We need an AC servo motor for customers who build handling and packaging machines with vertical axes. It needs a holding brake, because the load must not drop or rattle when the power goes: 8 Nm held with the supply off, and no play you can feel. The drive must also know the shaft angle within a turn at switch-on, in steps of 0.005 degrees or finer. Ratings are 5.7 Nm up to 3,400 rpm (2 kW), 8 Nm at standstill, 22 Nm peak and 4,000 rpm unloaded, from our drive's 565 V link, in 40 °C air on a 250 mm square plate. The shaft end sees 570 N sideways at its middle and 150 N along it, for 20,000 hours. IP54.

It has to bolt where the usual 100 mm frame goes: spigot 95 j6, 3 mm high, four M8 on a 115 mm circle, plain shaft 19 k6 x 40 with an M6 centre thread. Behind the mounting face there's 270 mm. Nothing may stand more than 100 mm above the shaft centreline or 65 mm to either side of it, the motor's own connectors included, the cables' plugs not. Keep it under 9 kg, since one fitter lifts it. Our cables end in an 8-pin M23 (three phases, earth, two for the temperature sensor, two for the 24 V brake) and an 8-pin M12 for the encoder. Fitters want to choose which way the power cable leaves.

We expect 5,000 a year and I'd like the build cost below 380 euros. We're a motor builder with our own presses, machining and winding. Two limits: we can't staff hand winding, so the copper has to go in by machine, and our tightest interference fit is 0.1 mm nominal on diameter.

The designer's answer:

**What the brief asks of the machine**

- Power: 5.7 Nm x 356 rad/s = 2.03 kW.
- Voltage: a 565 V link gives 565/√2 = 400 V between lines.
- Shaft: bearing centres will lie 14 and 159 mm behind the mounting face. With 570 N acting 20 mm ahead of it, the front bearing takes 570 x 179/145 = 704 N and the rear one 134 N.
- Heat leaves only through the body and the plate. A fan would take length, so the losses must be small.

**Design decisions**

1. **Direct permanent-magnet motor with one coil per tooth.** Twelve poles and 18 teeth suit a needle winder. A distributed winding crosses its coils over one another at both ends, which makes longer heads and asks for more handling. Here the end formers are only 11 mm high.

2. **Stack 102.2 mm long, 52 mm bore.** The peak of 22 Nm over the bore surface is 22/(2π x 0.026² x 0.1022) = 51 kPa of shear, and 8 Nm is 18 kPa. Half the length would double both. The sheets are 0.35 mm electrical steel, because the field alternates at 6 x 3,400/60 = 340 Hz.

3. **Winding for the link voltage.** Six coils of 30 turns of 0.85 mm wire in series give about 99 V per 1,000 rpm. That is 337 V at 3,400 rpm, with room for the voltage drops. At 4,000 rpm it is 396 V, so this speed is for no load only. At 1.64 Nm/A, rated torque takes 3.5 A and standstill torque 4.9 A.

4. **Extruded housing between cast ends.** A single die-cast cup would save a joint. Over 153.2 mm, though, 1° of draft moves each wall by 2.7 mm, and only 4.2 mm stands between the corner channels and the stator. An extruded 6063 tube has no draft, and both its bores are cut in one chucking. Flange, shield and cover are A380 castings, as 5,000 a year and the cost aim favour dies over milling from solid. In cast iron, the 1.75 kg of ends and body would gain 1.75 x (7.2/2.7 - 1) = 2.9 kg and break the 9 kg limit.

5. **Corner channels and a pinwheel of screws.** The M8 mounting screws run down channels in the corners, so the body screws stand beside them. On each side of the shield one M5 holds it to the housing and one M4 holds the cover. The flange's M5 heads sit 1 mm below the mounting face, in notches that stop 0.5 mm outside the spigot.

6. **Shrunk stator with a backup.** The stack is nominally 0.1 mm larger than its 90 mm bore, which is the shop's limit; tolerances spread this from 0.045 to 0.175 mm. A tube 90 K warmer loses 11.5e-6 x 90 x 90 = 0.09 mm of that. So retaining compound and a 3 mm pin share the torque. The pin alone at 22 Nm carries 22/0.0444 = 495 N, or 70 MPa in shear.

7. **Rotor of glued magnets on plain sheet.** The flux stands still here, so 102 sheets of 1 mm DC01 serve. A solid core would need twelve flats milled for each row, which works against the cost aim. The two rows use one sheet, laid upside down for the second, and this staggers them by 5° against cogging. Peak torque puts 22/0.0222/24 = 41 N on each magnet, under 0.1 MPa of glue shear. Glass tape binds them, and 0.5 mm of running gap remains.

8. **Fixed bearing at the rear.** Aluminium outgrows the steel shaft by about 11.5e-6 x 145 x 90 = 0.15 mm between bearings. With the front bearing fixed, that would change the brake's 0.25 mm gap. So the 6203 is bonded in the shield against a shoulder, and backed by a retaining ring. The 6205 floats in front, under about 150 N from a wave spring, with an O-ring against creep.

9. **Brake behind the rear bearing.** A bought 9 Nm permanent-magnet brake holds without current. Its hub is pressed on a 14.03 mm seat over a tight key, and the armature hangs on a flat spring, so there is no play.

10. **Encoder without a bearing, on a bridge.** An 18-bit inductive unit resolves 360/262,144 = 0.0014°. A unit with its own bearing and coupling costs more length and parts. A cast carrier stands on the shield and spans the brake with 4.5 mm of air, so brake heat and torque bypass it.

11. **Connectors side by side on the shield.** One behind the other they would lengthen it. The angled M23 turns through about 290°, until its nose meets the M12 cap.

**Making**

- Housing: extruded, sawn, bored, tapped, painted.
- Flange, shield, cover: die-cast, machined at the joints, painted. The encoder carrier is cast and machined bare.
- Stator and rotor sheets: progressive dies.
- Coil formers and lead guide: moulded in PPS-GF40, for the heat of the winding.
- Shaft: C45, turned, then ground between centres.
- Balancing rings: turned aluminium. Bored 23.98 mm, they keep their grip on the 24.06 mm seat when hot.
- Star board: FR4 with heavy copper, joining 36 coil ends.
- Gasket: die-cut FKM, 1 mm thick in a 0.8 mm rebate.
- Bought: bearings, brake, encoder, connectors, magnets, wire, slot insulation, thermistors, seals and fasteners.

**Leads**

Three phase leads and two thermistor leads pass the shield in a moulded guide, whose guard keeps them off the brake's armature. They join the brake and earth leads below the M23. The encoder cable crosses over the brake to the M12.

**Assembly**

1. Stack the sheets, fit formers and liners, wind, fit separators, wedges and thermistors, solder the board, impregnate.
2. Press the key pin into the housing, heat it to 160 °C and lower the stator in.
3. Press ring, both core rows and ring on the shaft. Glue the magnets, band and balance.
4. Press on the front bearing and slide on the flange with spring and seals.
5. Lower the stator over the rotor on guide pillars, against the magnets' pull, and screw on the flange.
6. Bond and lock the rear bearing in the shield, draw the leads through the shield's guide, press the bearing on the shaft and screw the shield on.
7. Tie the leads; fit earth lug, brake, carrier and encoder.
8. Fit the connectors, then the cover.

For service, the cover gives access to encoder, carrier and brake. The rear bearing is bonded and the stator shrunk, so those are workshop jobs.

**Check against the brief**

- 5.7 Nm to 3,400 rpm, 8 Nm at standstill: to be tested. The winding is estimated at 125 and 131 °C; thermistors trip at 145 °C. Hot magnets need about a tenth more current.
- 22 Nm peak: to be tested, at about 15 A.
- 4,000 rpm unloaded: to be tested; 396 of 400 V leaves very little. If it falls short, the drive must weaken the field or each coil lose a turn.
- Brake 8 Nm: missed, for want of margin. The 9 Nm rating covers the load only 9/8 = 1.13 times, and vertical axes are customarily brake-tested at 1.3 times their load. Before release, the bought brake must give way to one that has held 1.3 x 8 = 10.4 Nm at its working heat, which may cost length, mass and money. If its body is wider than the present 65 mm, the encoder carrier, lead guide and shield must be drawn anew, as the carrier's legs, the guide's guard and the shield's screw bosses leave room for only 65 to 66 mm. The new brake's coil may also run warmer, so the encoder must be shown to stay below 115 °C beside it. The model still has the 9 Nm brake. Freedom from play to be tested. Angle steps: met, 0.0014° of 0.005°.
- Bearing life 20,000 h: to be tested. Fatigue allows it at 3,400 rpm: front (14,000/704)³ million turns = about 39,000 h; rear, with thrust and preload, an estimated 24,000 h. The grease's life at about 110 °C is not proven, and must be worked out with the bearing maker.
- Spigot, bolt circle, shaft end and connectors: met, with 95 j6 x 3 mm, four 9 mm holes for M8 on 115 mm, plain 19 k6 x 40 with M6, and 8 pins each in M23 and M12.
- Choice of cable direction: met forward, rearward and to one side; missed toward the M12 socket's side. The 9.6 mm of height left can't lift the M23's nose over the M12, so the buyer must answer before release: are the other three ways enough for the fitters?
- Machine winding: not shown. A trial must prove that the needle lays 30 turns through the 2.4 mm slot mouths; if not, they must widen.
- 0.1 mm nominal fit: met, 90.1 mm stack in a 90 mm bore.
- Length 270 mm: met, 243.3. Height 100 mm: met, 90.4. Side 65 mm: met, 58 with the connector swung out.
- Mass 9 kg: met, 7.74.
- IP54: to be tested. The drive end relies on the bearing's own seal behind a narrow gap, so this motor is not for an oil-filled gearbox.
- 380 euros: not costed, which must be done before release. The extruded tube, cast ends, machine-wound teeth and plain rotor sheet serve it.

Weak spots still open:

- The encoder is estimated at 110 to 112 °C against its limit of 115, and that depends on low-friction bearing seals. A heat run with the new brake must confirm it; if it fails, an encoder with a higher limit is needed.
- The M12 thread is only 2.7 mm long on the side where a shield screw's bore passes, so the socket is set with threadlocker at 2 Nm. If it works loose on sample castings, it must move clear of that bore.
- The shrink fit alone may be gone when hot: at its loosest it has 0.045 mm, and heat takes 0.09. Such a stator must be shown to hold 22 Nm on compound and pin, and to stay cool enough.

design.py (build123d, millimetres) builds the pieces and their assembly, and ends with product, the parts list, where each made piece names the folder of its shop programs. Its other words: bodies: what moves as one, the first standing still; joins: how the copies of a body hold; joints: a tree, each at 0 in the pose drawn; holds_by: the pair that keeps a setting, or hand, or load; flexible: thin and springy; stops: copies that meet at the end of a range; cables: drawn only; order: each copy with the way it comes from, and how far; show: about six seconds of the product at work; stands: false if it is held, hung or bolted down; mounted: what a wall, door or bench holds; in_place: wound, tied or threaded where it sits; yearly: how many are made in a year; spec: the ratings, loads, sizes and flows of such a product; drives: what moves each axis; tolerances: datums, sizes and fits that matter, by piece. Part 1 of 3:

FILE: design.py
"""AC servo motor, 100 mm flange, with holding brake and single-turn absolute encoder."""

import functools
import math

from build123d import *


# Pieces are built with the shaft along z and their top toward +y. A station is a place along the shaft, from the mounting face.

# ---- Body
WIDTH = 100.5
HALF = WIDTH / 2
LENGTH = 243.3
FLANGE_T = 9.8
SHIELD_AT = -163
SHIELD_L = 41
HOUSING_L = -SHIELD_AT - FLANGE_T
COVER_AT = SHIELD_AT - SHIELD_L
COVER_L = LENGTH + COVER_AT
FLAT = 32.75  # half the width of a side, between the corner channels
CAST_FLAT = 33.4  # the same where shield and cover meet
CHANNEL_R = 7
CAST_CHANNEL_R = 6.5
EDGE_R = 1
EDGE_BREAK = 0.3  # round both ends of the housing
CAST_EDGE_R = 1.6
PITCH = 14.5  # of grooves and dimples
GROOVE_R = 2.1
GROOVE_DEPTH = 0.9
LONG_GROOVES = [PITCH * (k - 1.5) for k in range(4)]
SHORT_GROOVES = [PITCH * (k - 2) for k in range(5)]
SHORT_GROOVE_L = 23
DOME_R = 165
DOME_EDGE_R = 0.6
DIMPLE_R = 3.6
DIMPLE_DEPTH = 0.7
SIDES = (0, 90, 180, 270)

# ---- Die casting
STOCK = 0.5
DRAFT = 1
CORE_DRAFT = 1.6
SHORT_DRAFT = 4
WALL = 3.5
TOP_WALL = 5.5
DOME_WALL = 3
CAST_R = 1
ROOM_R = 1.9
FLOOR_R = 0.8
SMALL_R = 0.6
DIAGONAL_WALL_AT = 46.2
RIB_T = 3
LEAD = 0.5  # lead-in chamfers

# ---- Screws of the body, each set in a pinwheel
COVER_SCREW = (-27.7, 41.8)
FLANGE_SCREW = (COVER_SCREW[0], 45.2)  # so far out that its notch leaves the spigot whole
SHIELD_SCREW = (26.3, 42.5)
CLEAR = {3: 3.4, 4: 4.5, 5: 5.5}
THREAD_PITCH = {3: 0.5, 4: 0.7, 5: 0.8, 6: 1}
BODY_TAP = 14  # depth of the housing's M5 threads
REAR_DOWEL = (-13.8, 46.6)
FRONT_DOWEL = (13.8, -46.6)
DOWEL_D = 3
DOWEL_L = 10
DOWEL_IN = 6  # its depth in the housing
DOWEL_OUT = DOWEL_L - DOWEL_IN + 0.5
DOWEL_CLEAR = 3.3  # in flange and shield, which the spigots centre

# ---- Flange: spigot 95 j6, four holes for M8 on a 115 circle (IEC 60072)
SPIGOT_D = 95
SPIGOT_BAND = [-0.009, 0.013]  # j6
SPIGOT_H = 3
MOUNT_PCD = 115
MOUNT_D = 9
EAR_R = 9.6
FLANGE_DRAFT = 1.6
NOTCH_W = 10
NOTCH_DEPTH = 6
FACE_RECESS = (89.4, -1.5)  # diameter and floor, which lies behind the shoulder of the shaft
FACE_POCKET = (60, 87.6, -6.3)  # inner and outer diameter, floor
FACE_RIBS = 8
CORNER_POCKETS = [((20.5, 45.4), (28.4, 42.6), 5.4), ((30.9, 36.2), (36.2, 30.9), 3.2), ((-19.2, 45), (-18.8, 45.2), 4.2)]  # ends and width
CORNER_FLOOR = -3
FRONT_HUB_D = 60
SHAFT_GAP_D = 25.5

# ---- Spigot joints
FRONT_BORE = 89
STATOR_BORE = 90
EXTRUDED_BORE = 88
PILOT_PLAY = 0.04
SPIGOT_PLAY = 0.06
PILOT_L = 7
PILOT_WALL = 3.5
CORD = 1.5
SEAL_GROOVE = (2.15, 1.2)  # width, depth
SEAL_AT = 3.2  # from the joint face to the groove's middle
SEAL_LEAD = (0.6, 1)  # radial, axial

# ---- Bearings: bore, outside, width, outside of the inner ring
# At 570 N across the shaft's end, 150 N along it and 3400 rpm, the front one lasts 39,000 h and the rear one 24,000 h (ISO 281)
FRONT_BEARING = (25, 52, 15, 33.6)
REAR_BEARING = (17, 40, 12, 24.4)
FRONT_BEARING_AT = -21.5  # rear faces
REAR_BEARING_AT = -165
SEAT_OVER = 0.01  # k5
FLOAT_PLAY = 0.02  # the front outer ring slides in an O-ring, which seals it and keeps it from creeping
BOND_PLAY = 0.02  # the rear outer ring is bonded against its shoulder
WAVE = (43.4, 51.4, 0.6, 4)  # bore, outside, strip, waves: 122 N/mm
WAVE_GAP = 2
WAVE_PRELOAD = 0.1
BORE_RING = (42.5, 1.75, 1.85)  # DIN 472 40: groove diameter, thickness, groove width
SHAFT_RING = (13.4, 1, 1.1)  # DIN 471 14

# ---- Stator: 18 slots, 6 coils of 30 turns in series a phase, 1.4 ohm, 99 V per 1000 rpm, 1.64 Nm/A
# On a 250 mm plate at 40 C the winding reaches 125 C at 2 kW, and 131 C at the standstill torque of 8 Nm
SLOTS = 18
SLOT_ANGLE = 360 / SLOTS
SHEET_T = 0.35
SHEETS = 292
STACK_L = SHEETS * SHEET_T
STACK_FRONT = -34
STACK_REAR = STACK_FRONT - STACK_L
# The stack is shrunk into the bare bore at 160 C, which centres, cools and earths it. The usual 0.15 is more than the shop's
# tightest fit, so retaining compound and a key pin back up the 0.1, of which the hot tube takes 0.09
SHRINK = 0.1
STATOR_OD = STATOR_BORE + SHRINK
STACK_BAND = [-0.02, 0.075]  # the blanking die wears larger
STACK_KEYWAY = (3.1, 43.5)  # width, radius of its floor
KEY_PIN_L = 6
KEY_PIN_AT = (STACK_KEYWAY[1] + 0.25, STACK_REAR + 6)  # radius of its tip, station
STATOR_ID = 52
TOOTH_W = 5.2
TOOTH_ROOT = 40.5
TOOTH_NECK = 27.6
TIP_AT = 26.9
SLOT_MOUTH = 2.4
SLOT_R = 0.4
PEG_AT = 42.4
PEG_HOLE = 2
PEG_L = 2.5
PEG_ANGLES = (80, 180, 280)  # uneven, so that the formers and the board go on one way only
BOARD_PEG_ANGLES = (10, 130, 230)
BOARD_PEG_L = 3
FORMER_D = 87.2
FORMER_T = 1.2
FORMER_H = 11
CAP_FLANK = 3  # straight side of a tooth's cap: the creepage from wire to iron
POST_W = 4.6
FORMER_WALL = 1.5
WIRE_SLOT = (0.86, 6.2)  # width and floor; it grips the enamelled wire
FILM_T = 0.25
LINER_R = 0.3
LINER_LIP = 2.5  # how far it is folded up between the coils: 4 from wire to iron
WEDGE_AT = 27.35
WEDGE_W = 3.6
COIL_SPAN = (28.1, 40)
WIRE_D = 0.85
COIL_ENDS = (27.4, 40.9)  # their pads keep 3 of air to the housing and to the shield's hub (IEC 60664-1)
SEPARATOR_T = 0.3
SEPARATOR_SPAN = (WEDGE_AT + SEPARATOR_T, 40.4)
SEPARATOR_OVER = 8
PTC = (5, 3, 1.2)  # radial, across, height over the wire
PTC_AT = 35

# ---- Star board
BOARD_D = (51.8, 88.8)
BOARD_T = 1.6
BOARD_AT = STACK_REAR - FORMER_H - BOARD_T
COIL_HOLE = 1.2
FIRST_COIL = 5  # the tooth on which phase U begins
PHASES = "UWV"  # on the teeth, anticlockwise from the shaft's end, so that U, V, W turn the shaft clockwise (IEC 60034-8)
LEAD_PAD = (28, -7, 1.5)  # radius, degrees from its coil, hole
PTC_COILS = (FIRST_COIL - 1, FIRST_COIL, FIRST_COIL + 1)  # V, U, W
PTC_ANGLE = (FIRST_COIL - 0.5) * SLOT_ANGLE
PTC_HOLE = 5

# ---- Rotor: 12 poles in two rows
POLES = 12
STAGGER = 5
CORE_SHEET_T = 1  # the flux stands still in the rotor, so plain thick sheet serves
ROW = 51  # sheets
CORE_L = 2 * ROW * CORE_SHEET_T
CORE_REAR = STACK_FRONT - CORE_L
CORE_R = 0.5  # at the corners of the punches
CORE_FLAT = 22.2
CORE_BORE = 24
CORE_BAND = [-0.03, 0.03]
NIB = (1.5, 23.8)  # width, radius of the tip
TAB = (3.8, 1.1)  # clocks the rows, and keys them behind the press fit
CORE_HOLES = (6, 4, 33)  # count, diameter, circle
MAGNET = (10, 3, 50.8)
CROWN_R = 16
BAND_T = 0.3
RING_D = 48
RING_BORE = CORE_BORE - 0.02  # tighter than the core, so that the aluminium still grips when the rotor is hot
RING_T = 4

# ---- Shaft: end 19 k6 x 40 with its shoulder in the mounting face (IEC 60072), and a DIN 332 M6 centre
SHAFT_D = 19
END_SEAT = SHAFT_D + SEAT_OVER  # ground
END_BAND = [-0.008, 0.005]  # about the ground size: k6
SHAFT_L = 40
END_TAP = (6, 16)
COLLAR_D = 31
CORE_SEAT = CORE_BORE + 0.06  # ground
CORE_LEAD = (0.5, 2)  # radial, axial
CORE_END = STACK_REAR - RING_T - CORE_LEAD[1] - 0.5
SHOULDER_D = 21.4
BRAKE_BORE = 14
BRAKE_SEAT_OVER = 0.03  # r6: the hub is pressed on, and has no backlash
ENCODER_BORE = 12
SLIP = 0.02
ENCODER_STEP = -195
SHAFT_REAR = -235.5
REAR_CENTRE = (2.5, 6)  # DIN 332 A: drill, depth
ENCODER_FLAT = (0.5, 7)  # depth and length, under the hub's set screw
CORE_KEYWAY = (4, 1.25)
KEY = (5, 5, 16)  # DIN 6885 A, tight in both keyways (P9)
KEY_DEPTH = 3
KEY_AT = -177.5
RELIEF = (1.1, 0.3)  # at the shoulders
CENTRE_CONE = 1.5  # how much wider than its thread a 60 degree centre opens

# ---- Rear shield
PLATE_T = 4
REAR_HUB = (46, 13.5)  # diameter, height
HUB_HOLE = 35
HUB_RIBS = (0, 79, 180, 247, 293)
HUB_RIB_H = 5
SCREW_SEAT = -6
SCREW_BORE = 9
SCREW_SEAL = (5.5, 1)  # O-ring round each shield screw, in the joint face
SCREW_SEAL_SEAT = (7.6, 0.8)
SPOT_D = 10
BOSS_R = 5.7
SHIELD_BOSS_R = 3.8
BRAKE_PCD = 76
BRAKE_BOSS_R = 4.3
BRAKE_RIB = 4
BRAKE_TAP = 9
CARRIER_ANGLES = (18, 162, 270)  # three more such bosses carry the encoder
COVER_TAP = 7.2
CORED_LEAD = 7.5
EARTH = (0, 38)
EARTH_SEAT = -7.5
EARTH_BOSS_R = 4.6

# ---- Lead guide: a bush through the shield's wall, and a guard between the leads and the brake's armature
DUCT = (37.1, 112)  # radius, angle
DUCT_BORE = 6
DUCT_HOLE = 9
GUARD = (33.2, 1.3, 11.5)  # radius, thickness, height
GUARD_ARC = 73
GUARD_NOTCH = (7.6, 5.8)  # over the earth boss
FOOT_T = 2
FOOT_W = 6.6
GUIDE_SCREW = (37.5, 66)  # radius, angle
GUIDE_BOSS = (3.2, 2)  # radius, height
TIE_POST = (1.3, 9)  # thickness, height

# ---- Brake
BRAKE_D = 65
BRAKE_L = 27
BRAKE_BACK = -203
BRAKE_FLANGE = (84, 4)
BRAKE_HOLE = 28
BRAKE_GAP = 0.25
ARMATURE = (34, 62, 3.5)
BRAKE_SPRING_T = 0.4
BRAKE_COIL = (40, 57, 19)  # bore, outside, length
HUB = (24, 25, 50, 3)  # diameter, length, flange diameter, flange thickness
REGISTER_PLAY = 0.1
REGISTER_D = BRAKE_FLANGE[0] + REGISTER_PLAY
SHIM = (14.1, 20, 0.5)  # DIN 988, chosen from 0.1 to 1: the front one sets the gap, the rear one takes up the hub's play

# ---- Encoder and its carrier
CARRIER_T = 5  # at the bosses of the encoder's screws
CARRIER_WALL = 3.5
CARRIER_BOSS_R = 3.6
CARRIER_LEG = 13  # width
CARRIER_GAP = 4.5  # air between it and the back of the warm brake
CARRIER_H = CARRIER_T + CARRIER_GAP + BRAKE_FLANGE[1]
CARRIER_D = REGISTER_D - PILOT_PLAY
CARRIER_SPAN = BRAKE_D + 1  # between its legs
CARRIER_FLAT = 32
CARRIER_BORE = 22
ENCODER_AT = BRAKE_BACK - CARRIER_GAP - CARRIER_T
ENCODER_D = 58
ENCODER_PCD = 51
ENCODER_FOOT = 3
ENCODER_H = 16
ENCODER_SCREWS = (30, 150, 270)
ENCODER_HUB = 17
HUB_COLLAR = (20, 5.5)  # diameter, length
SET_SCREW = (3, 4)
ENCODER_BODY = 44
ENCODER_BOARD = (-8, 1.6)  # face, thickness
CODE_DISC = (38, 1.6, 0.5)  # diameter, thickness, scanning gap
PLUG = (5, 11, 4.4)  # radial, across, high
PLUG_AT = 19
PLUG_ANGLE = 62

# ---- Leads
LUG_T = 0.8
LUG_BARREL = (-6.5, 6)  # place, length
LOCK_WASHER = (4.3, 8, 0.5, 8)  # DIN 6797 A: bore, outside, thickness, teeth
BUNDLE = ("U", "PE", "brake +", "brake -", "V", "W", "PTC 2", "PTC 1")  # in turn round the bundle in the connector's base
BUNDLE_R = 2.4
TIE = (6.6, 1, 2.5)  # bore, thickness and width of the strap
TIE_AT = (38.3, -6)  # radius, and z from the floor of the shield
IN_DUCT = {"U": (1.05, 270), "V": (1.05, 150), "W": (1.05, 30), "PTC 1": (1.6, 210), "PTC 2": (1.6, 330)}  # about the middle of the tied leads
CABLE_Y = 35  # height of the encoder's cable over the brake

# ---- Cover
COVER_BORE = 8
COVER_SEAT = -14
COVER_PILOT = 9.5
GASKET_T = 1
GASKET_PLAY = 0.2  # in its rebate
REBATE_DEPTH = 0.8
REBATE_R = 3
LAND = (1.4, 0.7)  # round the rebate, on the sides and in the channels; it bears on the shield

# ---- Connectors, side by side on the shield
SOCKETS_AT = SHIELD_AT - SHIELD_L / 2
SIGNAL_X = 18.5
POWER_X = -SIGNAL_X
SOCKET_SEAT = 49.3
POWER_BASE = (25.7, 3.4)
POWER_SCREWS = 19.8
POWER_TAP = 5.4  # blind, as the screws stand outside the seal
POWER_RIB = (44.9, 6.2)  # under the inner two screws: height and diameter
POWER_HOLE = 18
SOCKET_HOLE_DEPTH = 15
BARREL = (25, 11.4)
JOURNAL = (20, 5.4)
JOURNAL_GROOVES = [(1.5, 1.4, 0.75), (4, 0.84, 0.9)]  # height, width and depth for seal and lock ring
LOCK_WIRE = 0.8
NOSE_TAIL = (19, 5)
ELBOW_H = 26.4
ELBOW_BACK = -12.6
ELBOW_TOP = 41.1
ELBOW_BACK_R = 15
UPRIGHT_D = 24.4
COLLAR_UNDER_D = 24.6  # the collar below the lid
SCALLOP = (6, 17.4, 21)  # over each screw: diameter, height of its straight part and of its tip
PIP = (0.9, -102, 13.5)  # on the upright of the elbow: radius, angle, height
NOSE_AT = 22.3
LID = [(ELBOW_BACK - 1, 26.4, 28.6, 11.8), (13, 26.6, 27.5, 10), (NOSE_AT, 26, 27, 9.6)]  # place, diameter, height of its axis, width of its ridge
RIDGE = (42, 2.5)  # degrees from the top at which its flanks leave the shell, radius at its crest
LID_EDGE_R = 0.5
SEAM_H = 26
LID_SEAM = [(ELBOW_BACK - 1, 11.8), (-6, 17.2), (2.9, SEAM_H), (NOSE_AT + 1, SEAM_H)]
SEAM = (0.4, 0.4)  # width, depth
RECESS = (6.5, 13, 2.6)  # in each side of the collar: from, to, radius at its floor
RECESS_FLOOR = (9.5, 3)  # from the axis, and degrees by which it leans in
SLIT = (12.2, 0.6, 2)  # between lid and collar, in the front wall of the recess: radius, width, depth
HOOK = (11, 1.2)  # where the lid hooks in: from the axis, height
LID_PIN = (1.4, 11.2, 34, 10.4)  # diameter, place, height, tip from the axis
LEAD_WAY = 15
NOSE = (23, 15.4)  # M23 x 1
NOSE_SEAL = (20.5, 2)
NOSE_GROOVE = 1.7
NOSE_THREAD = 9.5
BASE_GROOVE = (19, 23.2, 1.2)  # for the O-ring under the base: bore, outside, depth
POWER_PAD = POWER_BASE[0] + 1.3
SIGNAL_PAD = 18
SIGNAL_BODY = (14.6, 15)
SIGNAL_THREAD = (12, 1)  # M12 x 1, at both ends
SIGNAL_TAIL = 5.5
SIGNAL_GROOVE = (11.6, 14.2, 0.78)  # for the O-ring under the socket: bore, outside, depth
CAP = (14.6, 12.2, 17.6, 1.8)  # diameter, height, rim diameter, rim height
CAP_GAP = 0.8
INSERT_AT = 14
PINS = {"U": (4.2, -1.2), "V": (0, 0), "W": (-4.2, -1.2), "PE": (4.2, 3.4), "PTC 1": (1.6, -5), "PTC 2": (-1.6, -5), "brake +": (0.9, 5.6), "brake -": (-2.1, 5)}
POWER_PINS = ("U", "V", "W", "PE")
SWIVEL = (-236.8, 56.8)  # the nose meets the cap


def turned_by(point, degrees):
    a = math.radians(degrees)
    return (point[0] * math.cos(a) - point[1] * math.sin(a), point[0] * math.sin(a) + point[1] * math.cos(a))


def polar(radius, degrees):
    return turned_by((radius, 0), degrees)


def pinwheel(point):
    return [turned_by(point, a) for a in SIDES]


def slope(degrees):
    return math.tan(math.radians(degrees))


def dome_z(x, y):
    return -COVER_L + DOME_R - math.sqrt(DOME_R**2 - x**2 - y**2)


MOUNT_HOLES = pinwheel(polar(MOUNT_PCD / 2, 45))
BRAKE_SCREWS = pinwheel(polar(BRAKE_PCD / 2, 45))
CARRIER_SCREWS = [polar(BRAKE_PCD / 2, a) for a in CARRIER_ANGLES]
ENCODER_HOLES = [polar(ENCODER_PCD / 2, a) for a in ENCODER_SCREWS]
POWER_HOLES = pinwheel((POWER_SCREWS / 2, POWER_SCREWS / 2))
PEGS = [polar(PEG_AT, a) for a in PEG_ANGLES]
BOARD_PEG_HOLES = [polar(PEG_AT, -a) for a in BOARD_PEG_ANGLES]
LEAD_PADS = [polar(LEAD_PAD[0], (FIRST_COIL + k) * SLOT_ANGLE + LEAD_PAD[1]) for k in range(3)]
BRAKE_SEAT = BRAKE_BACK + BRAKE_FLANGE[1] - SHIELD_AT
SOCKETS_Z = SOCKETS_AT - SHIELD_AT
TOP = Plane(origin=(0, SOCKET_SEAT, SOCKETS_Z), x_dir=(1, 0, 0), z_dir=(0, 1, 0))


# ======================================================================== sketches and features


def half_section(points):
    """Half of a round piece, from (diameter, z) corners."""
    with BuildSketch(Plane.XZ) as s:
        Polygon(*[(d / 2, z) for d, z in points], align=None)
    return s.sketch


def rounded_outline(corners):
    """A face from (x, y, radius) corners."""
    with BuildSketch() as s:
        Polygon(*[c[:2] for c in corners], align=None)
        for radius in {c[2] for c in corners} - {0}:
            fillet([v for v in s.vertices() if any(c[2] == radius and math.dist(c[:2], (v.X, v.Y)) < 1e-4 for c in corners)], radius)
    return s.sketch


def cross_corners(half, flat, edge_r, channel_r, top=None):
    """The body's section: a square with a channel along each corner."""
    quarter = [((half, flat), edge_r), ((flat, flat), channel_r), ((flat, half), edge_r)]
    corners = [(*turned_by(p, a), r) for a in SIDES for p, r in quarter]
    return [(x, min(y, top or half), r) for x, y, r in corners]


def cast_section():
    return rounded_outline(cross_corners(HALF, CAST_FLAT, CAST_EDGE_R, CAST_CHANNEL_R))


def room_corners(top_wall, rib, boss, tied=()):
    """The inside of shield and cover at their rims, round the bosses of the cover screws, a centring rib on each diagonal, and one toward each place in tied."""
    flat, root, tip = CAST_FLAT - WALL, DIAGONAL_WALL_AT, BRAKE_FLANGE[0] / 2 - STOCK
    across, boss_x, boss_y = root * math.sqrt(2), COVER_SCREW[0] + boss, COVER_SCREW[1] - BOSS_R
    rib_corners = [(turned_by((r, side * rib / 2), 45), radius) for r, side, radius in ((root, -1, ROOM_R), (tip, -1, CAST_R), (tip, 1, CAST_R))]
    corners = []
    for a in SIDES:
        rim = HALF - (top_wall if a == 0 else WALL)
        ties = [(x, math.sqrt(tip**2 - x**2)) for x, y in (turned_by(at, -a) for at in tied) if y > flat]
        tie_corners = [((x + side * RIB_T / 2, y), radius) for x, end in ties for side, y, radius in ((1, rim, ROOM_R), (1, end, CAST_R), (-1, end, CAST_R), (-1, rim, ROOM_R))]
        quarter = [((boss_y, across - boss_y), ROOM_R), *rib_corners, ((flat, flat + rib / math.sqrt(2)), ROOM_R), ((flat, rim), ROOM_R), *tie_corners, ((boss_x, rim), ROOM_R), ((boss_x, boss_y), boss - 0.8)]
        corners += [(*turned_by(p, a), r) for p, r in quarter]
    return corners


def drafted(sketch, start, end, angle):
    """A prism that narrows from its sketch at z = start to z = end."""
    with BuildPart() as p:
        extrude(Pos(0, 0, start) * sketch, abs(end - start), dir=(0, 0, end - start))
        draft([f for f in p.faces() if abs(f.normal_at().Z) < 0.5], Plane((0, 0, start), z_dir=(0, 0, end - start)), angle)
    return p.part


def round_pocket(sketch, mouth, floor, radius):
    """A shallow cast pocket, rounded at its floor."""
    with BuildPart() as p:
        add(drafted(sketch, mouth, floor, SHORT_DRAFT))
        fillet(p.edges().filter_by_position(Axis.Z, floor - 0.01, floor + 0.01), radius)
    return p.part


def cone(d, start, end, angle):
    """A cast boss or core pin, d across at its tip (z = start), which widens toward z = end."""
    with BuildPart() as p:
        revolve(half_section([(0, start), (d, start), (d + 2 * abs(end - start) * slope(angle), end), (0, end)]), Axis.Z)
    return p.part


def boss_on_floor(radius, tip, floor, angle):
    """A cast boss that points to -z, with a fillet round its foot."""
    foot = radius + (floor - tip) * slope(angle)
    with BuildPart() as p:
        revolve(Plane.XZ * rounded_outline([(0, tip, 0), (radius, tip, 0), (foot, floor, SMALL_R), (foot + 1, floor, 0), (foot + 1, floor + 1, 0), (0, floor + 1, 0)]), Axis.Z)
    return p.part


def disc(d, z, at=(0, 0)):
    with BuildSketch(Plane.XY.offset(z)) as s:
        with Locations(at):
            Circle(d / 2)
    return s.sketch


def tap_drill_depth(size, depth):
    return depth + 1.6 * THREAD_PITCH[size]


def tapped_hole(size, depth):
    """A blind thread below z = 0, with the tap drill's run-on and point."""
    core, deep = size - THREAD_PITCH[size], tap_drill_depth(size, depth)
    with BuildPart() as p:
        revolve(half_section([(0, 0), (size, 0), (size, -depth), (core, -depth), (core, -deep), (0, -deep - core / 2 * slope(20))]), Axis.Z)
    return p.part


def dowel_hole(depth):
    with BuildPart() as p:
        revolve(half_section([(0, 0), (DOWEL_D, 0), (DOWEL_D, -depth), (DOWEL_D - 0.2, -depth), (DOWEL_D - 0.2, -depth - 1), (0, -depth - 1.5)]), Axis.Z)
    return p.part


def drilled_hole(d, depth):
    with BuildPart() as p:
        revolve(half_section([(0, 0), (d, 0), (d, -depth), (0, -depth - d / 2 * slope(20))]), Axis.Z)
    return p.part


def groove(start, length, lean):
    """A round-ended groove on the top side, from z = start along the drafted face."""
    with BuildPart() as p:
        with BuildSketch(Plane.XZ):
            with Locations((0, length / 2)):
                SlotOverall(abs(length) + 2 * GROOVE_R, 2 * GROOVE_R, rotation=90)
            split(bisect_by=Plane.YZ)
        revolve(axis=Axis.Z)
    return Pos(0, HALF + GROOVE_R - GROOVE_DEPTH, start) * Rot(lean, 0, 0) * p.part


def pilot_profile(bore, face, way):
    """A spigot with its O-ring groove, from the joint face to the tip."""
    d, (width, depth) = bore - SPIGOT_PLAY, SEAL_GROOVE
    steps = [(d, 0), (d, SEAL_AT - width / 2), (bore - 2 * depth, SEAL_AT - width / 2), (bore - 2 * depth, SEAL_AT + width / 2), (d, SEAL_AT + width / 2), (d, PILOT_L - LEAD), (d - 2 * LEAD, PILOT_L)]
    return [(d, face + way * z) for d, z in steps]


# ======================================================================== housing


def housing_section():
    with BuildSketch() as s:
        add(rounded_outline(cross_corners(HALF, FLAT, EDGE_R, CHANNEL_R)))
        with Locations([turned_by((x, HALF + GROOVE_R - GROOVE_DEPTH), a) for x in LONG_GROOVES for a in SIDES]):
            Circle(GROOVE_R, mode=Mode.SUBTRACT)
        Circle(EXTRUDED_BORE / 2, mode=Mode.SUBTRACT)
    return s.sketch


def make_housing():
    """Extruded tube; z = 0 is its rear end."""
    shoulder, (wide, long) = STACK_FRONT - SHIELD_AT, SEAL_LEAD
    with BuildPart() as p:
        extrude(housing_section(), HOUSING_L, dir=(0, 0, 1))
        chamfer([e for end in p.faces().filter_by(Plane.XY) for e in end.outer_wire().edges()], EDGE_BREAK)
        # stator seat and shoulder
        revolve(half_section([(0, 0), (STATOR_BORE + 2 * wide, 0), (STATOR_BORE, long), (STATOR_BORE, shoulder), (FRONT_BORE, shoulder), (FRONT_BORE, HOUSING_L - long), (FRONT_BORE + 2 * wide, HOUSING_L), (0, HOUSING_L)]), Axis.Z, mode=Mode.SUBTRACT)
        with Locations([Pos(*at, HOUSING_L) for at in pinwheel(FLANGE_SCREW)] + [Pos(*at) * Rot(180, 0, 0) for at in pinwheel(SHIELD_SCREW)]):
            add(TAPPED_M5, mode=Mode.SUBTRACT)
        with Locations(Pos(*FRONT_DOWEL, HOUSING_L), Pos(*REAR_DOWEL) * Rot(180, 0, 0)):
            add(DOWEL_SEAT, mode=Mode.SUBTRACT)
        # reamed hole for the stack's key pin, in the far side
        with BuildSketch(Plane.YZ.offset(HALF)):
            with Locations((0, KEY_PIN_AT[1] - SHIELD_AT)):
                Circle(DOWEL_D / 2)
        extrude(amount=KEY_PIN_AT[0] - HALF, mode=Mode.SUBTRACT)
    return p.part


TAPPED_M5 = tapped_hole(5, BODY_TAP)
DOWEL_SEAT = dowel_hole(DOWEL_IN)
DOWEL_SOCKET = drilled_hole(DOWEL_CLEAR, DOWEL_OUT)


# ======================================================================== flange

FLANGE_PARTING = -FLANGE_T - STOCK
SPRING_SEAT = FRONT_BEARING_AT + FRONT_BEARING[2] + WAVE_GAP
BEARING_SEAL_AT = FRONT_BEARING_AT + FRONT_BEARING[2] / 2
BEARING_SEAL_D = FRONT_BEARING[1] + 2 * SEAL_GROOVE[1]
FLANGE_REAR_CUT = pilot_profile(FRONT_BORE, -FLANGE_T, -1)
FLANGE_FRONT_CUT = [(SPIGOT_D, 0), (SPIGOT_D, SPIGOT_H - LEAD), (SPIGOT_D - 2 * LEAD, SPIGOT_H)]
FLANGE_BORE = [(FRONT_BEARING[1] + FLOAT_PLAY + 2 * LEAD, FRONT_BEARING_AT), (FRONT_BEARING[1] + FLOAT_PLAY, FRONT_BEARING_AT + LEAD), (FRONT_BEARING[1] + FLOAT_PLAY, SPRING_SEAT), (SHAFT_GAP_D + 2 * LEAD, SPRING_SEAT), (SHAFT_GAP_D, SPRING_SEAT + LEAD), (SHAFT_GAP_D, FACE_RECESS[1] + 1)]


def corner_pockets(more):
    """Cored from behind, under the end of the housing."""
    with BuildSketch() as s:
        for start, end, width in CORNER_POCKETS:
            with Locations(((start[0] + end[0]) / 2, (start[1] + end[1]) / 2)):
                SlotCenterToCenter(math.dist(start, end), width + more, rotation=math.degrees(math.atan2(end[1] - start[1], end[0] - start[0])))
    return s.sketch


def screw_notches(width, floor):
    """Room for the heads of the flange screws, open to the edge."""
    with BuildSketch(Plane.XY.offset(floor)) as s:
        with Locations([Rot(0, 0, a) * Pos(FLANGE_SCREW[0], FLANGE_SCREW[1] + NOTCH_W / 2) for a in SIDES]):
            SlotCenterToCenter(NOTCH_W, width, rotation=90)
    return s.sketch


@functools.cache
def flange_casting():
    """z = 0 is the mounting face."""
    back, tip, hub, (inner, outer, floor) = FLANGE_PARTING, -FLANGE_T - PILOT_L - STOCK, FRONT_BEARING_AT - STOCK, FACE_POCKET
    pilot, seat = FRONT_BORE + 2 * STOCK, FRONT_BEARING[1] - 2 * STOCK
    recess = rounded_outline([(0, FACE_RECESS[1], 0), (FACE_RECESS[0] / 2, FACE_RECESS[1], SMALL_R), (FACE_RECESS[0] / 2 + 0.4, SPIGOT_H + STOCK, 0), (0, SPIGOT_H + STOCK, 0)])
    corner_pocket = [round_pocket(face, back, CORNER_FLOOR, SMALL_R) for face in corner_pockets(0).faces()]
    with BuildPart() as p:
        with BuildSketch(Plane.XY.offset(back)):
            RectangleRounded(WIDTH, WIDTH, EAR_R)
        extrude(amount=STOCK - back, taper=FLANGE_DRAFT)
        # centring spigot, rear pilot and bearing hub
        revolve(half_section([(0, 0), (SPIGOT_D + 1.2, 0), (SPIGOT_D + 0.8, SPIGOT_H + STOCK), (0, SPIGOT_H + STOCK)]), Axis.Z)
        revolve(Plane.XZ * recess, Axis.Z, mode=Mode.SUBTRACT)
        revolve(half_section([(pilot + 0.4, back), (pilot - 0.2, tip), (pilot - 2 * PILOT_WALL, tip), (pilot - 2 * PILOT_WALL - 1, back - CAST_R), (pilot - 2 * PILOT_WALL - 1 - 2 * CAST_R, back)]), Axis.Z)
        revolve(half_section([(0, back), (FRONT_HUB_D + 1.2 + 2 * CAST_R, back), (FRONT_HUB_D + 1.2, back - CAST_R), (FRONT_HUB_D, hub), (0, hub)]), Axis.Z)
        revolve(half_section([(0, hub), (seat + 0.5, hub), (seat - 1, SPRING_SEAT - STOCK), (SHAFT_GAP_D - 0.8, SPRING_SEAT - STOCK), (SHAFT_GAP_D - 1.6, FACE_RECESS[1]), (0, FACE_RECESS[1])]), Axis.Z, mode=Mode.SUBTRACT)
        # pockets between the ribs of the face
        with BuildSketch(Plane.XY.offset(FACE_RECESS[1])) as pockets:
            Circle(outer / 2)
            Circle(inner / 2, mode=Mode.SUBTRACT)
            with PolarLocations(outer / 4, FACE_RIBS):
                Rectangle(outer / 2 + 2, RIB_T, mode=Mode.SUBTRACT)
            fillet(pockets.vertices(), 2.5)
        extrude(amount=floor - FACE_RECESS[1], taper=SHORT_DRAFT, mode=Mode.SUBTRACT)
        fillet([e for e in p.edges().filter_by_position(Axis.Z, floor - 0.01, floor + 0.01)], CAST_R)
        with Locations([Rot(0, 0, a) for a in SIDES]):
            add(corner_pocket, mode=Mode.SUBTRACT)
        extrude(screw_notches(NOTCH_W - 2 * STOCK - 0.4, STOCK - NOTCH_DEPTH), NOTCH_DEPTH + 1, taper=-3, mode=Mode.SUBTRACT)
        with BuildSketch(Plane.XY.offset(STOCK)):
            with Locations(MOUNT_HOLES):
                Circle(MOUNT_D / 2 - 0.2)
        extrude(amount=back - STOCK, taper=3, mode=Mode.SUBTRACT)
    return p.part


def make_flange():
    casting, far = flange_casting(), 1.5 * WIDTH
    with BuildPart() as p:
        add(casting)
        revolve(half_section([(far, -FLANGE_T), *FLANGE_REAR_CUT, (FRONT_HUB_D + 10, -FLANGE_T - PILOT_L), (FRONT_HUB_D + 10, FRONT_BEARING_AT), *FLANGE_BORE, (0, FLANGE_BORE[-1][1]), (0, -30), (far, -30)]), Axis.Z, mode=Mode.SUBTRACT)
        revolve(half_section([(far, 0), *FLANGE_FRONT_CUT, (0, SPIGOT_H), (0, 10), (far, 10)]), Axis.Z, mode=Mode.SUBTRACT)
        with Locations(MOUNT_HOLES):
            Hole(MOUNT_D / 2, FLANGE_T + 1)
        extrude(screw_notches(NOTCH_W, -NOTCH_DEPTH), NOTCH_DEPTH, mode=Mode.SUBTRACT)
        with Locations(pinwheel(FLANGE_SCREW)):
            Hole(CLEAR[5] / 2, FLANGE_T + 1)
        # groove for the O-ring round the bearing
        extrude(disc(BEARING_SEAL_D, BEARING_SEAL_AT), SEAL_GROOVE[0] / 2, both=True, mode=Mode.SUBTRACT)
        with Locations(Pos(*FRONT_DOWEL, -FLANGE_T) * Rot(180, 0, 0)):
            add(DOWEL_SOCKET, mode=Mode.SUBTRACT)
    return p.part


# ======================================================================== rear shield

SHIELD_PARTING = -SHIELD_L - STOCK
SHIELD_FLOOR = STOCK - PLATE_T
BEARING_FLOOR = REAR_BEARING_AT - SHIELD_AT
RING_GROOVE_AT = BEARING_FLOOR + REAR_BEARING[2]
SHIELD_FRONT_CUT = pilot_profile(STATOR_BORE, 0, 1)
REAR_BORE = REAR_BEARING[1] + BOND_PLAY
SHIELD_BORE = [(REAR_BORE + 2 * LEAD, REAR_HUB[1]), (REAR_BORE, REAR_HUB[1] - LEAD), (REAR_BORE, BEARING_FLOOR), (HUB_HOLE, BEARING_FLOOR), (HUB_HOLE, SHIELD_FLOOR - 2)]
INNER_SCREWS = BRAKE_SCREWS + CARRIER_SCREWS
# Pins that core the bosses from the front: place, diameter at the tip, its z. The one under the power connector is short.
SHIELD_PINS = [(at, 4.4, BRAKE_SEAT + BRAKE_TAP + 3.5) for at in INNER_SCREWS] + [(turned_by((COVER_SCREW[0] - 0.4, COVER_SCREW[1] + 1), a), 4 if a else 5.4, COVER_TAP + 3.5 - SHIELD_L if a else -7) for a in SIDES]


def power_core():
    """A side core forms the hole for the power leads, and takes the mass out of the boss beside it."""
    return TOP.location * Pos(POWER_X, 0) * cone(POWER_HOLE - 4 * STOCK, STOCK - SOCKET_HOLE_DEPTH, HALF, CORE_DRAFT)


@functools.cache
def shield_casting():
    """A cup that opens to the rear."""
    rim, pilot, tip, hub = SHIELD_PARTING, STATOR_BORE + 2 * STOCK, PILOT_L + STOCK, REAR_HUB[1] + STOCK
    flute, seat, boss_top = groove(rim, SHIELD_L + 5, DRAFT), REAR_BEARING[1] - 2 * STOCK, BRAKE_SEAT - STOCK
    pins = [Pos(*at) * cone(d, tip_at, STOCK + 2, 2) for at, d, tip_at in SHIELD_PINS]
    pins += [Pos(*at) * cone(2.4, top + CORED_LEAD, top - 1, 2.5) for points, top in ((pinwheel(COVER_SCREW), rim), (INNER_SCREWS, boss_top)) for at in points]
    brake_boss = boss_on_floor(BRAKE_BOSS_R, boss_top, SHIELD_FLOOR, CORE_DRAFT)
    screw_pad = cone(SCREW_BORE + 3, SCREW_SEAT - STOCK, 0, 2 * SHORT_DRAFT)
    earth_boss = boss_on_floor(EARTH_BOSS_R, EARTH_SEAT - STOCK, SHIELD_FLOOR, SHORT_DRAFT)
    guide_boss = Pos(*polar(*GUIDE_SCREW)) * Rot(180, 0, 0) * boss_on_floor(GUIDE_BOSS[0], -STOCK - GUIDE_BOSS[1], -STOCK, SHORT_DRAFT)
    power_rib = cone(POWER_RIB[1], rim - 1, 0, CORE_DRAFT)
    rib_top = STOCK + HUB_RIB_H
    with BuildSketch() as sectors:
        Circle(pilot / 2 - PILOT_WALL + 0.1)
        Circle(REAR_HUB[0] / 2 + 0.3, mode=Mode.SUBTRACT)
        with Locations([Rot(0, 0, a) for a in HUB_RIBS]):
            Rectangle(HALF, RIB_T, align=(Align.MIN, Align.CENTER), mode=Mode.SUBTRACT)
        fillet(sectors.vertices(), ROOM_R)
    between_ribs = [round_pocket(face, rib_top, STOCK, CAST_R) for face in sectors.faces()]
    with BuildPart() as room:
        add(drafted(rounded_outline(room_corners(TOP_WALL, BRAKE_RIB, SHIELD_BOSS_R, CARRIER_SCREWS)), rim, SHIELD_FLOOR, CORE_DRAFT))
        fillet(room.edges().group_by(Axis.Z)[-1], FLOOR_R)
        with Locations(INNER_SCREWS):
            add(brake_boss, mode=Mode.SUBTRACT)
        with Locations(pinwheel(SHIELD_SCREW)):
            add(screw_pad, mode=Mode.SUBTRACT)
        with Locations(EARTH):
            add(earth_boss, mode=Mode.SUBTRACT)
        with Locations((POWER_X + POWER_SCREWS / 2, POWER_RIB[0])):
            add(power_rib, mode=Mode.SUBTRACT)
    with BuildPart() as p:
        add(drafted(cast_section(), rim, STOCK, DRAFT))
        with Locations([Rot(0, 0, a) * Pos(x, 0) for a in SIDES[1:] for x in LONG_GROOVES]):
            add(flute, mode=Mode.SUBTRACT)
        add(room.part, mode=Mode.SUBTRACT)
        # pilot and bearing hub, with ribs between them
        revolve(half_section([(0, STOCK), (pilot + 0.4, STOCK), (pilot - 0.2, tip), (pilot - 2 * PILOT_WALL + 0.5, tip), (pilot - 2 * PILOT_WALL + 0.2, rib_top), (REAR_HUB[0] + 0.6, rib_top), (REAR_HUB[0], hub), (0, hub)]), Axis.Z)
        add(between_ribs, mode=Mode.SUBTRACT)
        add(guide_boss)
        revolve(half_section([(0, hub), (seat + 0.5, hub), (seat - 1, BEARING_FLOOR + STOCK), (HUB_HOLE - 0.8, BEARING_FLOOR + STOCK), (HUB_HOLE - 1.4, SHIELD_FLOOR), (0, SHIELD_FLOOR)]), Axis.Z, mode=Mode.SUBTRACT)
        add([*pins, power_core()], mode=Mode.SUBTRACT)
    return p.part


def make_shield():
    casting, far, (ring_d, _, ring_w) = shield_casting(), 1.5 * WIDTH, BORE_RING
    cover_thread, brake_thread, socket_thread = tapped_hole(4, COVER_TAP), tapped_hole(4, BRAKE_TAP), tapped_hole(3, POWER_TAP)
    with BuildPart() as p:
        add(casting)
        # pilot, bearing seat and retaining ring's groove
        revolve(half_section([(far, 0), *SHIELD_FRONT_CUT, (REAR_HUB[0] + 10, PILOT_L), (REAR_HUB[0] + 10, REAR_HUB[1]), *SHIELD_BORE, (0, SHIELD_BORE[-1][1]), (0, 20), (far, 20)]), Axis.Z, mode=Mode.SUBTRACT)
        extrude(disc(ring_d, RING_GROOVE_AT), ring_w, mode=Mode.SUBTRACT)
        # rim, and the register of brake and encoder carrier
        extrude(disc(far, -SHIELD_L), -2, mode=Mode.SUBTRACT)
        extrude(disc(REGISTER_D, BRAKE_SEAT), -10, mode=Mode.SUBTRACT)
        for at in pinwheel(SHIELD_SCREW):
            extrude(disc(SCREW_BORE, SCREW_SEAT, at), -SHIELD_L, mode=Mode.SUBTRACT)
            extrude(disc(CLEAR[5], 0, at), SCREW_SEAT, mode=Mode.SUBTRACT)
            extrude(disc(SCREW_SEAL_SEAT[0], 0, at), -SCREW_SEAL_SEAT[1], mode=Mode.SUBTRACT)
        extrude(disc(SPOT_D, EARTH_SEAT, EARTH), -1, mode=Mode.SUBTRACT)
        extrude(disc(4, 1, EARTH), EARTH_SEAT - 1, mode=Mode.SUBTRACT)
        extrude(disc(DUCT_HOLE, SHIELD_FLOOR, polar(*DUCT)), PLATE_T + 2, mode=Mode.SUBTRACT)
        extrude(disc(3, SHIELD_FLOOR, polar(*GUIDE_SCREW)), PLATE_T + GUIDE_BOSS[1], mode=Mode.SUBTRACT)
        with Locations([Pos(*at, -SHIELD_L) * Rot(180, 0, 0) for at in pinwheel(COVER_SCREW)]):
            add(cover_thread, mode=Mode.SUBTRACT)
        with Locations([Pos(*at, BRAKE_SEAT) * Rot(180, 0, 0) for at in INNER_SCREWS]):
            add(brake_thread, mode=Mode.SUBTRACT)
        with Locations(REAR_DOWEL):
            add(DOWEL_SOCKET, mode=Mode.SUBTRACT)
        # seats and holes of the connectors
        with BuildSketch(TOP):
            with Locations((POWER_X, 0)):
                RectangleRounded(POWER_PAD, POWER_PAD, 3)
            with Locations((SIGNAL_X, 0)):
                Circle(SIGNAL_PAD / 2)
        extrude(amount=2, mode=Mode.SUBTRACT)
        with BuildSketch(TOP):
            with Locations((POWER_X, 0)):
                Circle(POWER_HOLE / 2)
            with Locations((SIGNAL_X, 0)):
                Circle(SIGNAL_THREAD[0] / 2)
        extrude(amount=-SOCKET_HOLE_DEPTH, mode=Mode.SUBTRACT)
        with Locations([TOP.location * Pos(POWER_X + x, y) for x, y in POWER_HOLES]):
            add(socket_thread, mode=Mode.SUBTRACT)
    return p.part


# ======================================================================== cover and gasket

DIMPLES = [(PITCH * (i - 2.5), PITCH * (j - 2.5)) for i in range(6) for j in range(6) if not (i in (0, 5) and j in (0, 5))]
COVER_PILOT_D = BRAKE_FLANGE[0] + 2 * REGISTER_PLAY


def dimple_centre(x, y):
    on_dome = Vector(x, y, dome_z(x, y))
    return on_dome + (on_dome - Vector(0, 0, DOME_R - COVER_L)).normalized() * (DIMPLE_R - DIMPLE_DEPTH)


def dome(inset):
    """All that lies in front of the dome's face, or of a face inset from it."""
    r, apex = DOME_R - inset, inset - COVER_L
    with BuildPart() as p:
        with BuildSketch(Plane.XZ):
            with BuildLine():
                arc = CenterArc((0, apex + r), r, -90, 25)
                Polyline(arc @ 1, ((arc @ 1).X, 5), (0, 5), (0, apex))
            make_face()
        revolve(axis=Axis.Z)
    return Rot(0, 0, 3) * p.part


@functools.cache
def cover_casting():
    """z = 0 is the rim."""
    outer, inner, long = dome(0), dome(DOME_WALL), groove(STOCK, -COVER_L, -DRAFT)
    short = [(x, dome_z(x, HALF) + SHORT_GROOVE_L) for x in SHORT_GROOVES]
    head_core = cone(COVER_BORE - 2, COVER_SEAT - STOCK, -COVER_L, 2.3)
    shank_core = cone(CLEAR[4] - 1.4, COVER_SEAT - 2 * STOCK, STOCK, 2.4)
    with BuildPart() as room:
        add(drafted(rounded_outline(room_corners(WALL, RIB_T, BOSS_R)), STOCK, -COVER_L, CORE_DRAFT))
        add(inner, mode=Mode.INTERSECT)
        fillet(room.faces().sort_by(Axis.Z)[0].outer_wire().edges(), SMALL_R)
    with BuildPart() as p:
        add(drafted(cast_section(), STOCK, -COVER_L - 1, DRAFT))
        add(outer, mode=Mode.INTERSECT)
        fillet(p.faces().sort_by(Axis.Z)[0].outer_wire().edges(), DOME_EDGE_R)
        with Locations([Rot(0, 0, a) * Pos(x, 0) for a in SIDES for x in LONG_GROOVES]):
            add(long, mode=Mode.SUBTRACT)
        with Locations([Rot(0, 0, a) * Pos(x, (end - STOCK) * slope(DRAFT), end - STOCK) for a in SIDES for x, end in short]):
            add(long, mode=Mode.SUBTRACT)
        with Locations([Pos(dimple_centre(x, y)) * Rot(-90, 0, 90) for x, y in DIMPLES]):
            Sphere(DIMPLE_R, mode=Mode.SUBTRACT)
        add(room.part, mode=Mode.SUBTRACT)
        with Locations(pinwheel(COVER_SCREW)):
            add([head_core, shank_core], mode=Mode.SUBTRACT)
    return p.part


def rebate_corners(inset):
    side, channel = LAND
    return cross_corners(HALF - side - inset, CAST_FLAT - channel - inset, max(REBATE_R - inset, 0), CAST_CHANNEL_R + channel + inset)


def make_cover():
    casting, rebate = cover_casting(), rounded_outline(rebate_corners(0))
    with BuildPart() as p:
        add(casting)
        revolve(half_section([(1.5 * WIDTH, 0), (COVER_PILOT_D + 2 * (LEAD + REBATE_DEPTH), 0), (COVER_PILOT_D, -LEAD - REBATE_DEPTH), (COVER_PILOT_D, -COVER_PILOT), (0, -COVER_PILOT), (0, 2), (1.5 * WIDTH, 2)]), Axis.Z, mode=Mode.SUBTRACT)
        extrude(rebate, REBATE_DEPTH, dir=(0, 0, -1), mode=Mode.SUBTRACT)
        for at in pinwheel(COVER_SCREW):
            extrude(disc(COVER_BORE, COVER_SEAT, at), -COVER_L, mode=Mode.SUBTRACT)
            extrude(disc(CLEAR[4], 0, at), COVER_SEAT, mode=Mode.SUBTRACT)
    return p.part


def gasket_section():
    with BuildSketch() as s:
        add(rounded_outline(GASKET_RIM))
        add(rounded_outline(GASKET_WINDOW), mode=Mode.SUBTRACT)
        with Locations(pinwheel(COVER_SCREW)):
            Circle(CLEAR[4] / 2, mode=Mode.SUBTRACT)
    return s.sketch


def gasket_window():
    rim, flat, boss_x, boss_y = HALF - WALL - GROOVE_DEPTH, CAST_FLAT - WALL - 0.2, COVER_SCREW[0] + BOSS_R, COVER_SCREW[1] - BOSS_R
    across = (DIAGONAL_WALL_AT - 0.5) * math.sqrt(2)
    quarter = [((boss_y, across - boss_y), 3), ((flat, across - flat), CHANNEL_R), ((flat, rim), 3), ((boss_x, rim), 3), ((boss_x, boss_y), BOSS_R - 0.7)]
    return [(*turned_by(p, a), r) for a in SIDES for p, r in quarter]

GASKET_RIM = rebate_corners(GASKET_PLAY)
GASKET_WINDOW = gasket_window()


def make_gasket():
    with BuildPart() as p:
        extrude(gasket_section(), GASKET_T, dir=(0, 0, 1))
    return p.part


# ======================================================================== stator


def slot_corners():
    """One slot about the x axis, open to the bore."""
    half = SLOT_ANGLE / 2
    side = [(STATOR_ID / 2 - 1.5, -SLOT_MOUTH / 2, SLOT_R), (TIP_AT, -SLOT_MOUTH / 2, SLOT_R), (*turned_by((TOOTH_NECK, TOOTH_W / 2), -half), SLOT_R), (*turned_by((TOOTH_ROOT, TOOTH_W / 2), -half), SLOT_R)]
    return [*side, (TOOTH_ROOT / math.cos(math.radians(half)), 0, SLOT_R), *[(x, -y, r) for x, y, r in side[::-1]]]


def keyway_corners():
    """In the back of the stack, behind a tooth."""
    width, floor = STACK_KEYWAY
    return [(x, side * width / 2, SLOT_R) for x, side in ((floor, -1), (STATOR_OD / 2 + 0.6, -1), (STATOR_OD / 2 + 0.6, 1), (floor, 1))]


def make_stator_lamination():
    slot, keyway = rounded_outline(slot_corners()), rounded_outline(keyway_corners())
    with BuildPart() as p:
        with BuildSketch():
            Circle(STATOR_OD / 2)
            Circle(STATOR_ID / 2, mode=Mode.SUBTRACT)
            with PolarLocations(0, SLOTS, SLOT_ANGLE / 2):
                add(slot, mode=Mode.SUBTRACT)
            with Locations(PEGS):
                Circle(PEG_HOLE / 2, mode=Mode.SUBTRACT)
            add(keyway, mode=Mode.SUBTRACT)
        extrude(amount=SHEET_T)
    return p.part


def make_coil_former():
    """End cap of all teeth; z = 0 lies on the stack."""
    post_in, post_out = STATOR_ID / 2 + 0.2, COIL_SPAN[0] - 0.2
    side, top = TOOTH_W / 2 - FORMER_T, CAP_FLANK + TOOTH_W / 2 - FORMER_T
    hollow = rounded_outline([(-side - 0.1, 0, 0), (side + 0.1, 0, 0), (side, top, side - 0.1), (-side, top, side - 0.1)])
    with BuildPart() as tooth:
        with BuildSketch(Plane.YZ.offset(post_out - 0.5)):
            with Locations((0, CAP_FLANK)):
                Circle(TOOTH_W / 2)
                Rectangle(TOOTH_W, CAP_FLANK, align=(Align.CENTER, Align.MAX))
        extrude(amount=TOOTH_ROOT - post_out + 1)
        extrude(Plane.YZ.offset(post_out + 0.6) * hollow, TOOTH_ROOT - post_out - 1.2, dir=(1, 0, 0), mode=Mode.SUBTRACT)
        with BuildSketch():
            with Locations(((post_in + post_out) / 2, 0)):
                RectangleRounded(post_out - post_in, POST_W, 0.4)
        extrude(amount=FORMER_H, taper=DRAFT)
    wall = 2 * (TOOTH_ROOT + FORMER_WALL + 0.6)
    with BuildPart() as p:
        revolve(half_section([(0, 0), (FORMER_D, 0), (FORMER_D - 0.1, FORMER_T), (wall + 0.2, FORMER_T), (wall - 0.1, FORMER_H), (0, FORMER_H)]), Axis.Z)
        with BuildSketch(Plane.XY.offset(FORMER_H)):
            RegularPolygon(TOOTH_ROOT + FORMER_H * slope(DRAFT), SLOTS, major_radius=False, rotation=SLOT_ANGLE / 2)
        extrude(amount=-FORMER_H, taper=DRAFT, mode=Mode.SUBTRACT)
        with PolarLocations(0, SLOTS):
            add(tooth.part)
        with Locations(PEGS):
            Cone(PEG_HOLE / 2 - 0.2, PEG_HOLE / 2 - 0.1, PEG_L, align=(Align.CENTER, Align.CENTER, Align.MAX))
        # slots in posts and wall anchor both ends of each coil, and hold them upright for the board
        with BuildSketch(Plane.XY.offset(WIRE_SLOT[1])):
            for radius in COIL_ENDS:
                with PolarLocations(radius, SLOTS):
                    Rectangle(4, WIRE_SLOT[0])
        extrude(amount=FORMER_H - WIRE_SLOT[1], taper=-DRAFT, mode=Mode.SUBTRACT)
        # pegs centre the board before the wires reach it
        with Locations([(*polar(PEG_AT, a), FORMER_T) for a in BOARD_PEG_ANGLES]):
            Cone(PEG_HOLE / 2 + 0.1, PEG_HOLE / 2 - 0.1, FORMER_H + BOARD_PEG_L - FORMER_T, align=(Align.CENTER, Align.CENTER, Align.MIN))
    return p.part


LINER_L = STACK_L + 2 * CAP_FLANK


def liner_corners(inset):
    """It lines the slot, and each lip is folded over its coil and up along the separator."""
    half, flank, root = SLOT_ANGLE / 2, TOOTH_W / 2 + inset, TOOTH_ROOT - inset
    radius, fold, lip = LINER_R + FILM_T - inset, SEPARATOR_SPAN[0] + inset, -SEPARATOR_T / 2 - inset
    neck = fold / math.cos(math.radians(half)) - flank * slope(half)
    side = [(SEPARATOR_SPAN[0] + LINER_LIP, lip, 0), (fold, lip, radius), (*turned_by((neck, flank), -half), radius), (*turned_by((root, flank), -half), radius)]
    return [*side, (root / math.cos(math.radians(half)), 0, radius), *[(x, -y, r) for x, y, r in side[::-1]]]


def make_slot_liner():
    with BuildPart() as p:
        extrude(rounded_outline(liner_corners(0) + liner_corners(FILM_T)[::-1]), LINER_L, dir=(0, 0, 1))
    return p.part


def make_separator():
    with BuildPart() as p:
        Box(SEPARATOR_SPAN[1] - SEPARATOR_SPAN[0], STACK_L + 2 * SEPARATOR_OVER, SEPARATOR_T, align=(Align.CENTER, Align.CENTER, Align.MIN))
    return p.part


def make_slot_wedge():
    """Lies on the tips of the teeth, and holds the liner's lips shut."""
    with BuildPart() as p:
        Box(WEDGE_W, LINER_L, SEPARATOR_T, align=(Align.CENTER, Align.CENTER, Align.MIN))
    return p.part


COIL_INSIDE = TOOTH_W / 2 + FILM_T + 0.01
COIL_STRAIGHT = STACK_L + 2 * (CAP_FLANK + TOOTH_W / 2 - COIL_INSIDE)


def coil_half_width(x):
    return x * slope(SLOT_ANGLE / 2) - SEPARATOR_T / 2 - 0.01


def coil_crown(x):
    """From the middle of the stack to the top of a coil's head."""
    return COIL_STRAIGHT / 2 + coil_half_width(x)


@functools.cache
def make_coil():
    """Round the tooth on the x axis; z = 0 is the middle of the stack, and both ends of the wire go through the former's slots to the board."""
    # 30 turns in up to four layers, which leave a lane for the winding needle; drawn with their resin as half the slot
    lip, lip_end = FILM_T + 0.01, SEPARATOR_SPAN[0] + LINER_LIP
    in_slot, tip = -STACK_L / 2 - WIRE_SLOT[1] - WIRE_D / 2 - 0.02, -STACK_L / 2 - FORMER_H - BOARD_T - 0.8
    with BuildPart() as p:
        for x, less in ((COIL_SPAN[0], lip), (lip_end, lip), (lip_end + 2 * lip, 0), (COIL_SPAN[1], 0)):
            with BuildSketch(Plane.YZ.offset(x)):
                SlotCenterToCenter(COIL_STRAIGHT, 2 * (coil_half_width(x) - less), rotation=90)
        loft(ruled=True)
        with BuildSketch(Plane.YZ):
            SlotCenterToCenter(COIL_STRAIGHT, 2 * COIL_INSIDE, rotation=90)
        extrude(amount=STATOR_BORE, mode=Mode.SUBTRACT)
        for x, start in zip(COIL_ENDS, (COIL_SPAN[0] + 1, COIL_SPAN[1] - 1)):
            with BuildLine(Plane.XZ):
                FilletPolyline((start, in_slot), (x, in_slot), (x, tip), radius=0.6)
            with BuildSketch(Plane.XY.offset(tip)):
                with Locations((x, 0)):
                    Circle(WIRE_D / 2)
            sweep()
    return p.part


def make_thermistor():
    """One bead of three, bedded on the rear head of its coil; z = 0 is the crown of that head."""
    (long, wide, high), bed = PTC, 0.4
    coil = Pos(-PTC_AT, 0, coil_crown(PTC_AT)) * make_coil()
    with BuildPart() as p:
        with Locations(Rot(0, SLOT_ANGLE / 2, 0) * Pos(0, 0, bed)):
            Box(long, wide, high + bed, align=(Align.CENTER, Align.CENTER, Align.MAX))
        fillet(p.faces().sort_by(Axis.Z)[0].edges(), 0.3)
        add(coil, mode=Mode.SUBTRACT)
    return p.part


def make_star_board():
    """Joins six coils in series for each phase, and the phases in star."""
    with BuildPart() as p:
        with BuildSketch():
            Circle(BOARD_D[1] / 2)
            Circle(BOARD_D[0] / 2, mode=Mode.SUBTRACT)
            with Locations([polar(r, k * SLOT_ANGLE) for r in COIL_ENDS for k in range(SLOTS)]):
                Circle(COIL_HOLE / 2, mode=Mode.SUBTRACT)
            with Locations(LEAD_PADS):
                Circle(LEAD_PAD[2] / 2, mode=Mode.SUBTRACT)
            with Locations(polar(PTC_AT, PTC_ANGLE)):
                Circle(PTC_HOLE / 2, mode=Mode.SUBTRACT)
            with Locations(BOARD_PEG_HOLES):
                Circle(PEG_HOLE / 2, mode=Mode.SUBTRACT)
        extrude(amount=BOARD_T)
    return p.part


# ======================================================================== rotor

COLLAR_AT = STACK_FRONT + RING_T
SHOULDER_AT = REAR_BEARING_AT + REAR_BEARING[2]
HUB_AT = REAR_BEARING_AT - SHIM[2]
SHAFT_GROOVE_AT = HUB_AT - HUB[1] - SHIM[2] - SHAFT_RING[1]
FRONT_SEAT = FRONT_BEARING[0] + SEAT_OVER
REAR_SEAT = REAR_BEARING[0] + SEAT_OVER
# Ground seats: diameter, from, to
SHAFT_SEATS = [(END_SEAT, 0, SHAFT_L), (FRONT_SEAT, FRONT_BEARING_AT, 0), (CORE_SEAT, CORE_END, COLLAR_AT), (REAR_SEAT, REAR_BEARING_AT + 0.5, SHOULDER_AT), (BRAKE_BORE + BRAKE_SEAT_OVER, ENCODER_STEP, REAR_BEARING_AT + 0.5), (ENCODER_BORE - SLIP, SHAFT_REAR, ENCODER_STEP)]
# Grooves: diameter at the bottom, from, width
SHAFT_GROOVES = [(SHAFT_D - 2 * RELIEF[1], 0, RELIEF[0]), (FRONT_BEARING[0] - 2 * RELIEF[1], FRONT_BEARING_AT, RELIEF[0]), (CORE_BORE - 2 * RELIEF[1], COLLAR_AT - RELIEF[0], RELIEF[0]), (REAR_BEARING[0] - 2 * RELIEF[1], SHOULDER_AT - RELIEF[0], RELIEF[0]), (SHAFT_RING[0], SHAFT_GROOVE_AT, SHAFT_RING[2])]


def shaft_profile(stock=0.0):
    """(diameter, z) from the front end to the rear, with stock on the ground seats."""
    (end, _, tip), (front, collar, _), (core, core_end, core_start), (rear, step, shoulder), (brake, last, _), (encoder, tail, _) = [(d + stock, a, b) for d, a, b in SHAFT_SEATS]
    c, small = LEAD, 0.3
    return [(end - 4 * c, tip), (end, tip - 2 * c), (end, 0), (front - 2 * c, 0), (front, -2 * c), (front, collar), (COLLAR_D - 2 * small, collar), (COLLAR_D, collar - small),
            (COLLAR_D, core_start + small), (COLLAR_D - 2 * small, core_start), (core, core_start), (core, core_end + CORE_LEAD[1]), (CORE_SEAT - 2 * CORE_LEAD[0], core_end), (SHOULDER_D, core_end), (SHOULDER_D, shoulder + small), (SHOULDER_D - 2 * small, shoulder),
            (rear, shoulder), (rear, step + 2 * c), (brake, step), (brake, last + c), (brake - 2 * c, last), (encoder, last), (encoder, tail + c), (encoder - 2 * c, tail)]
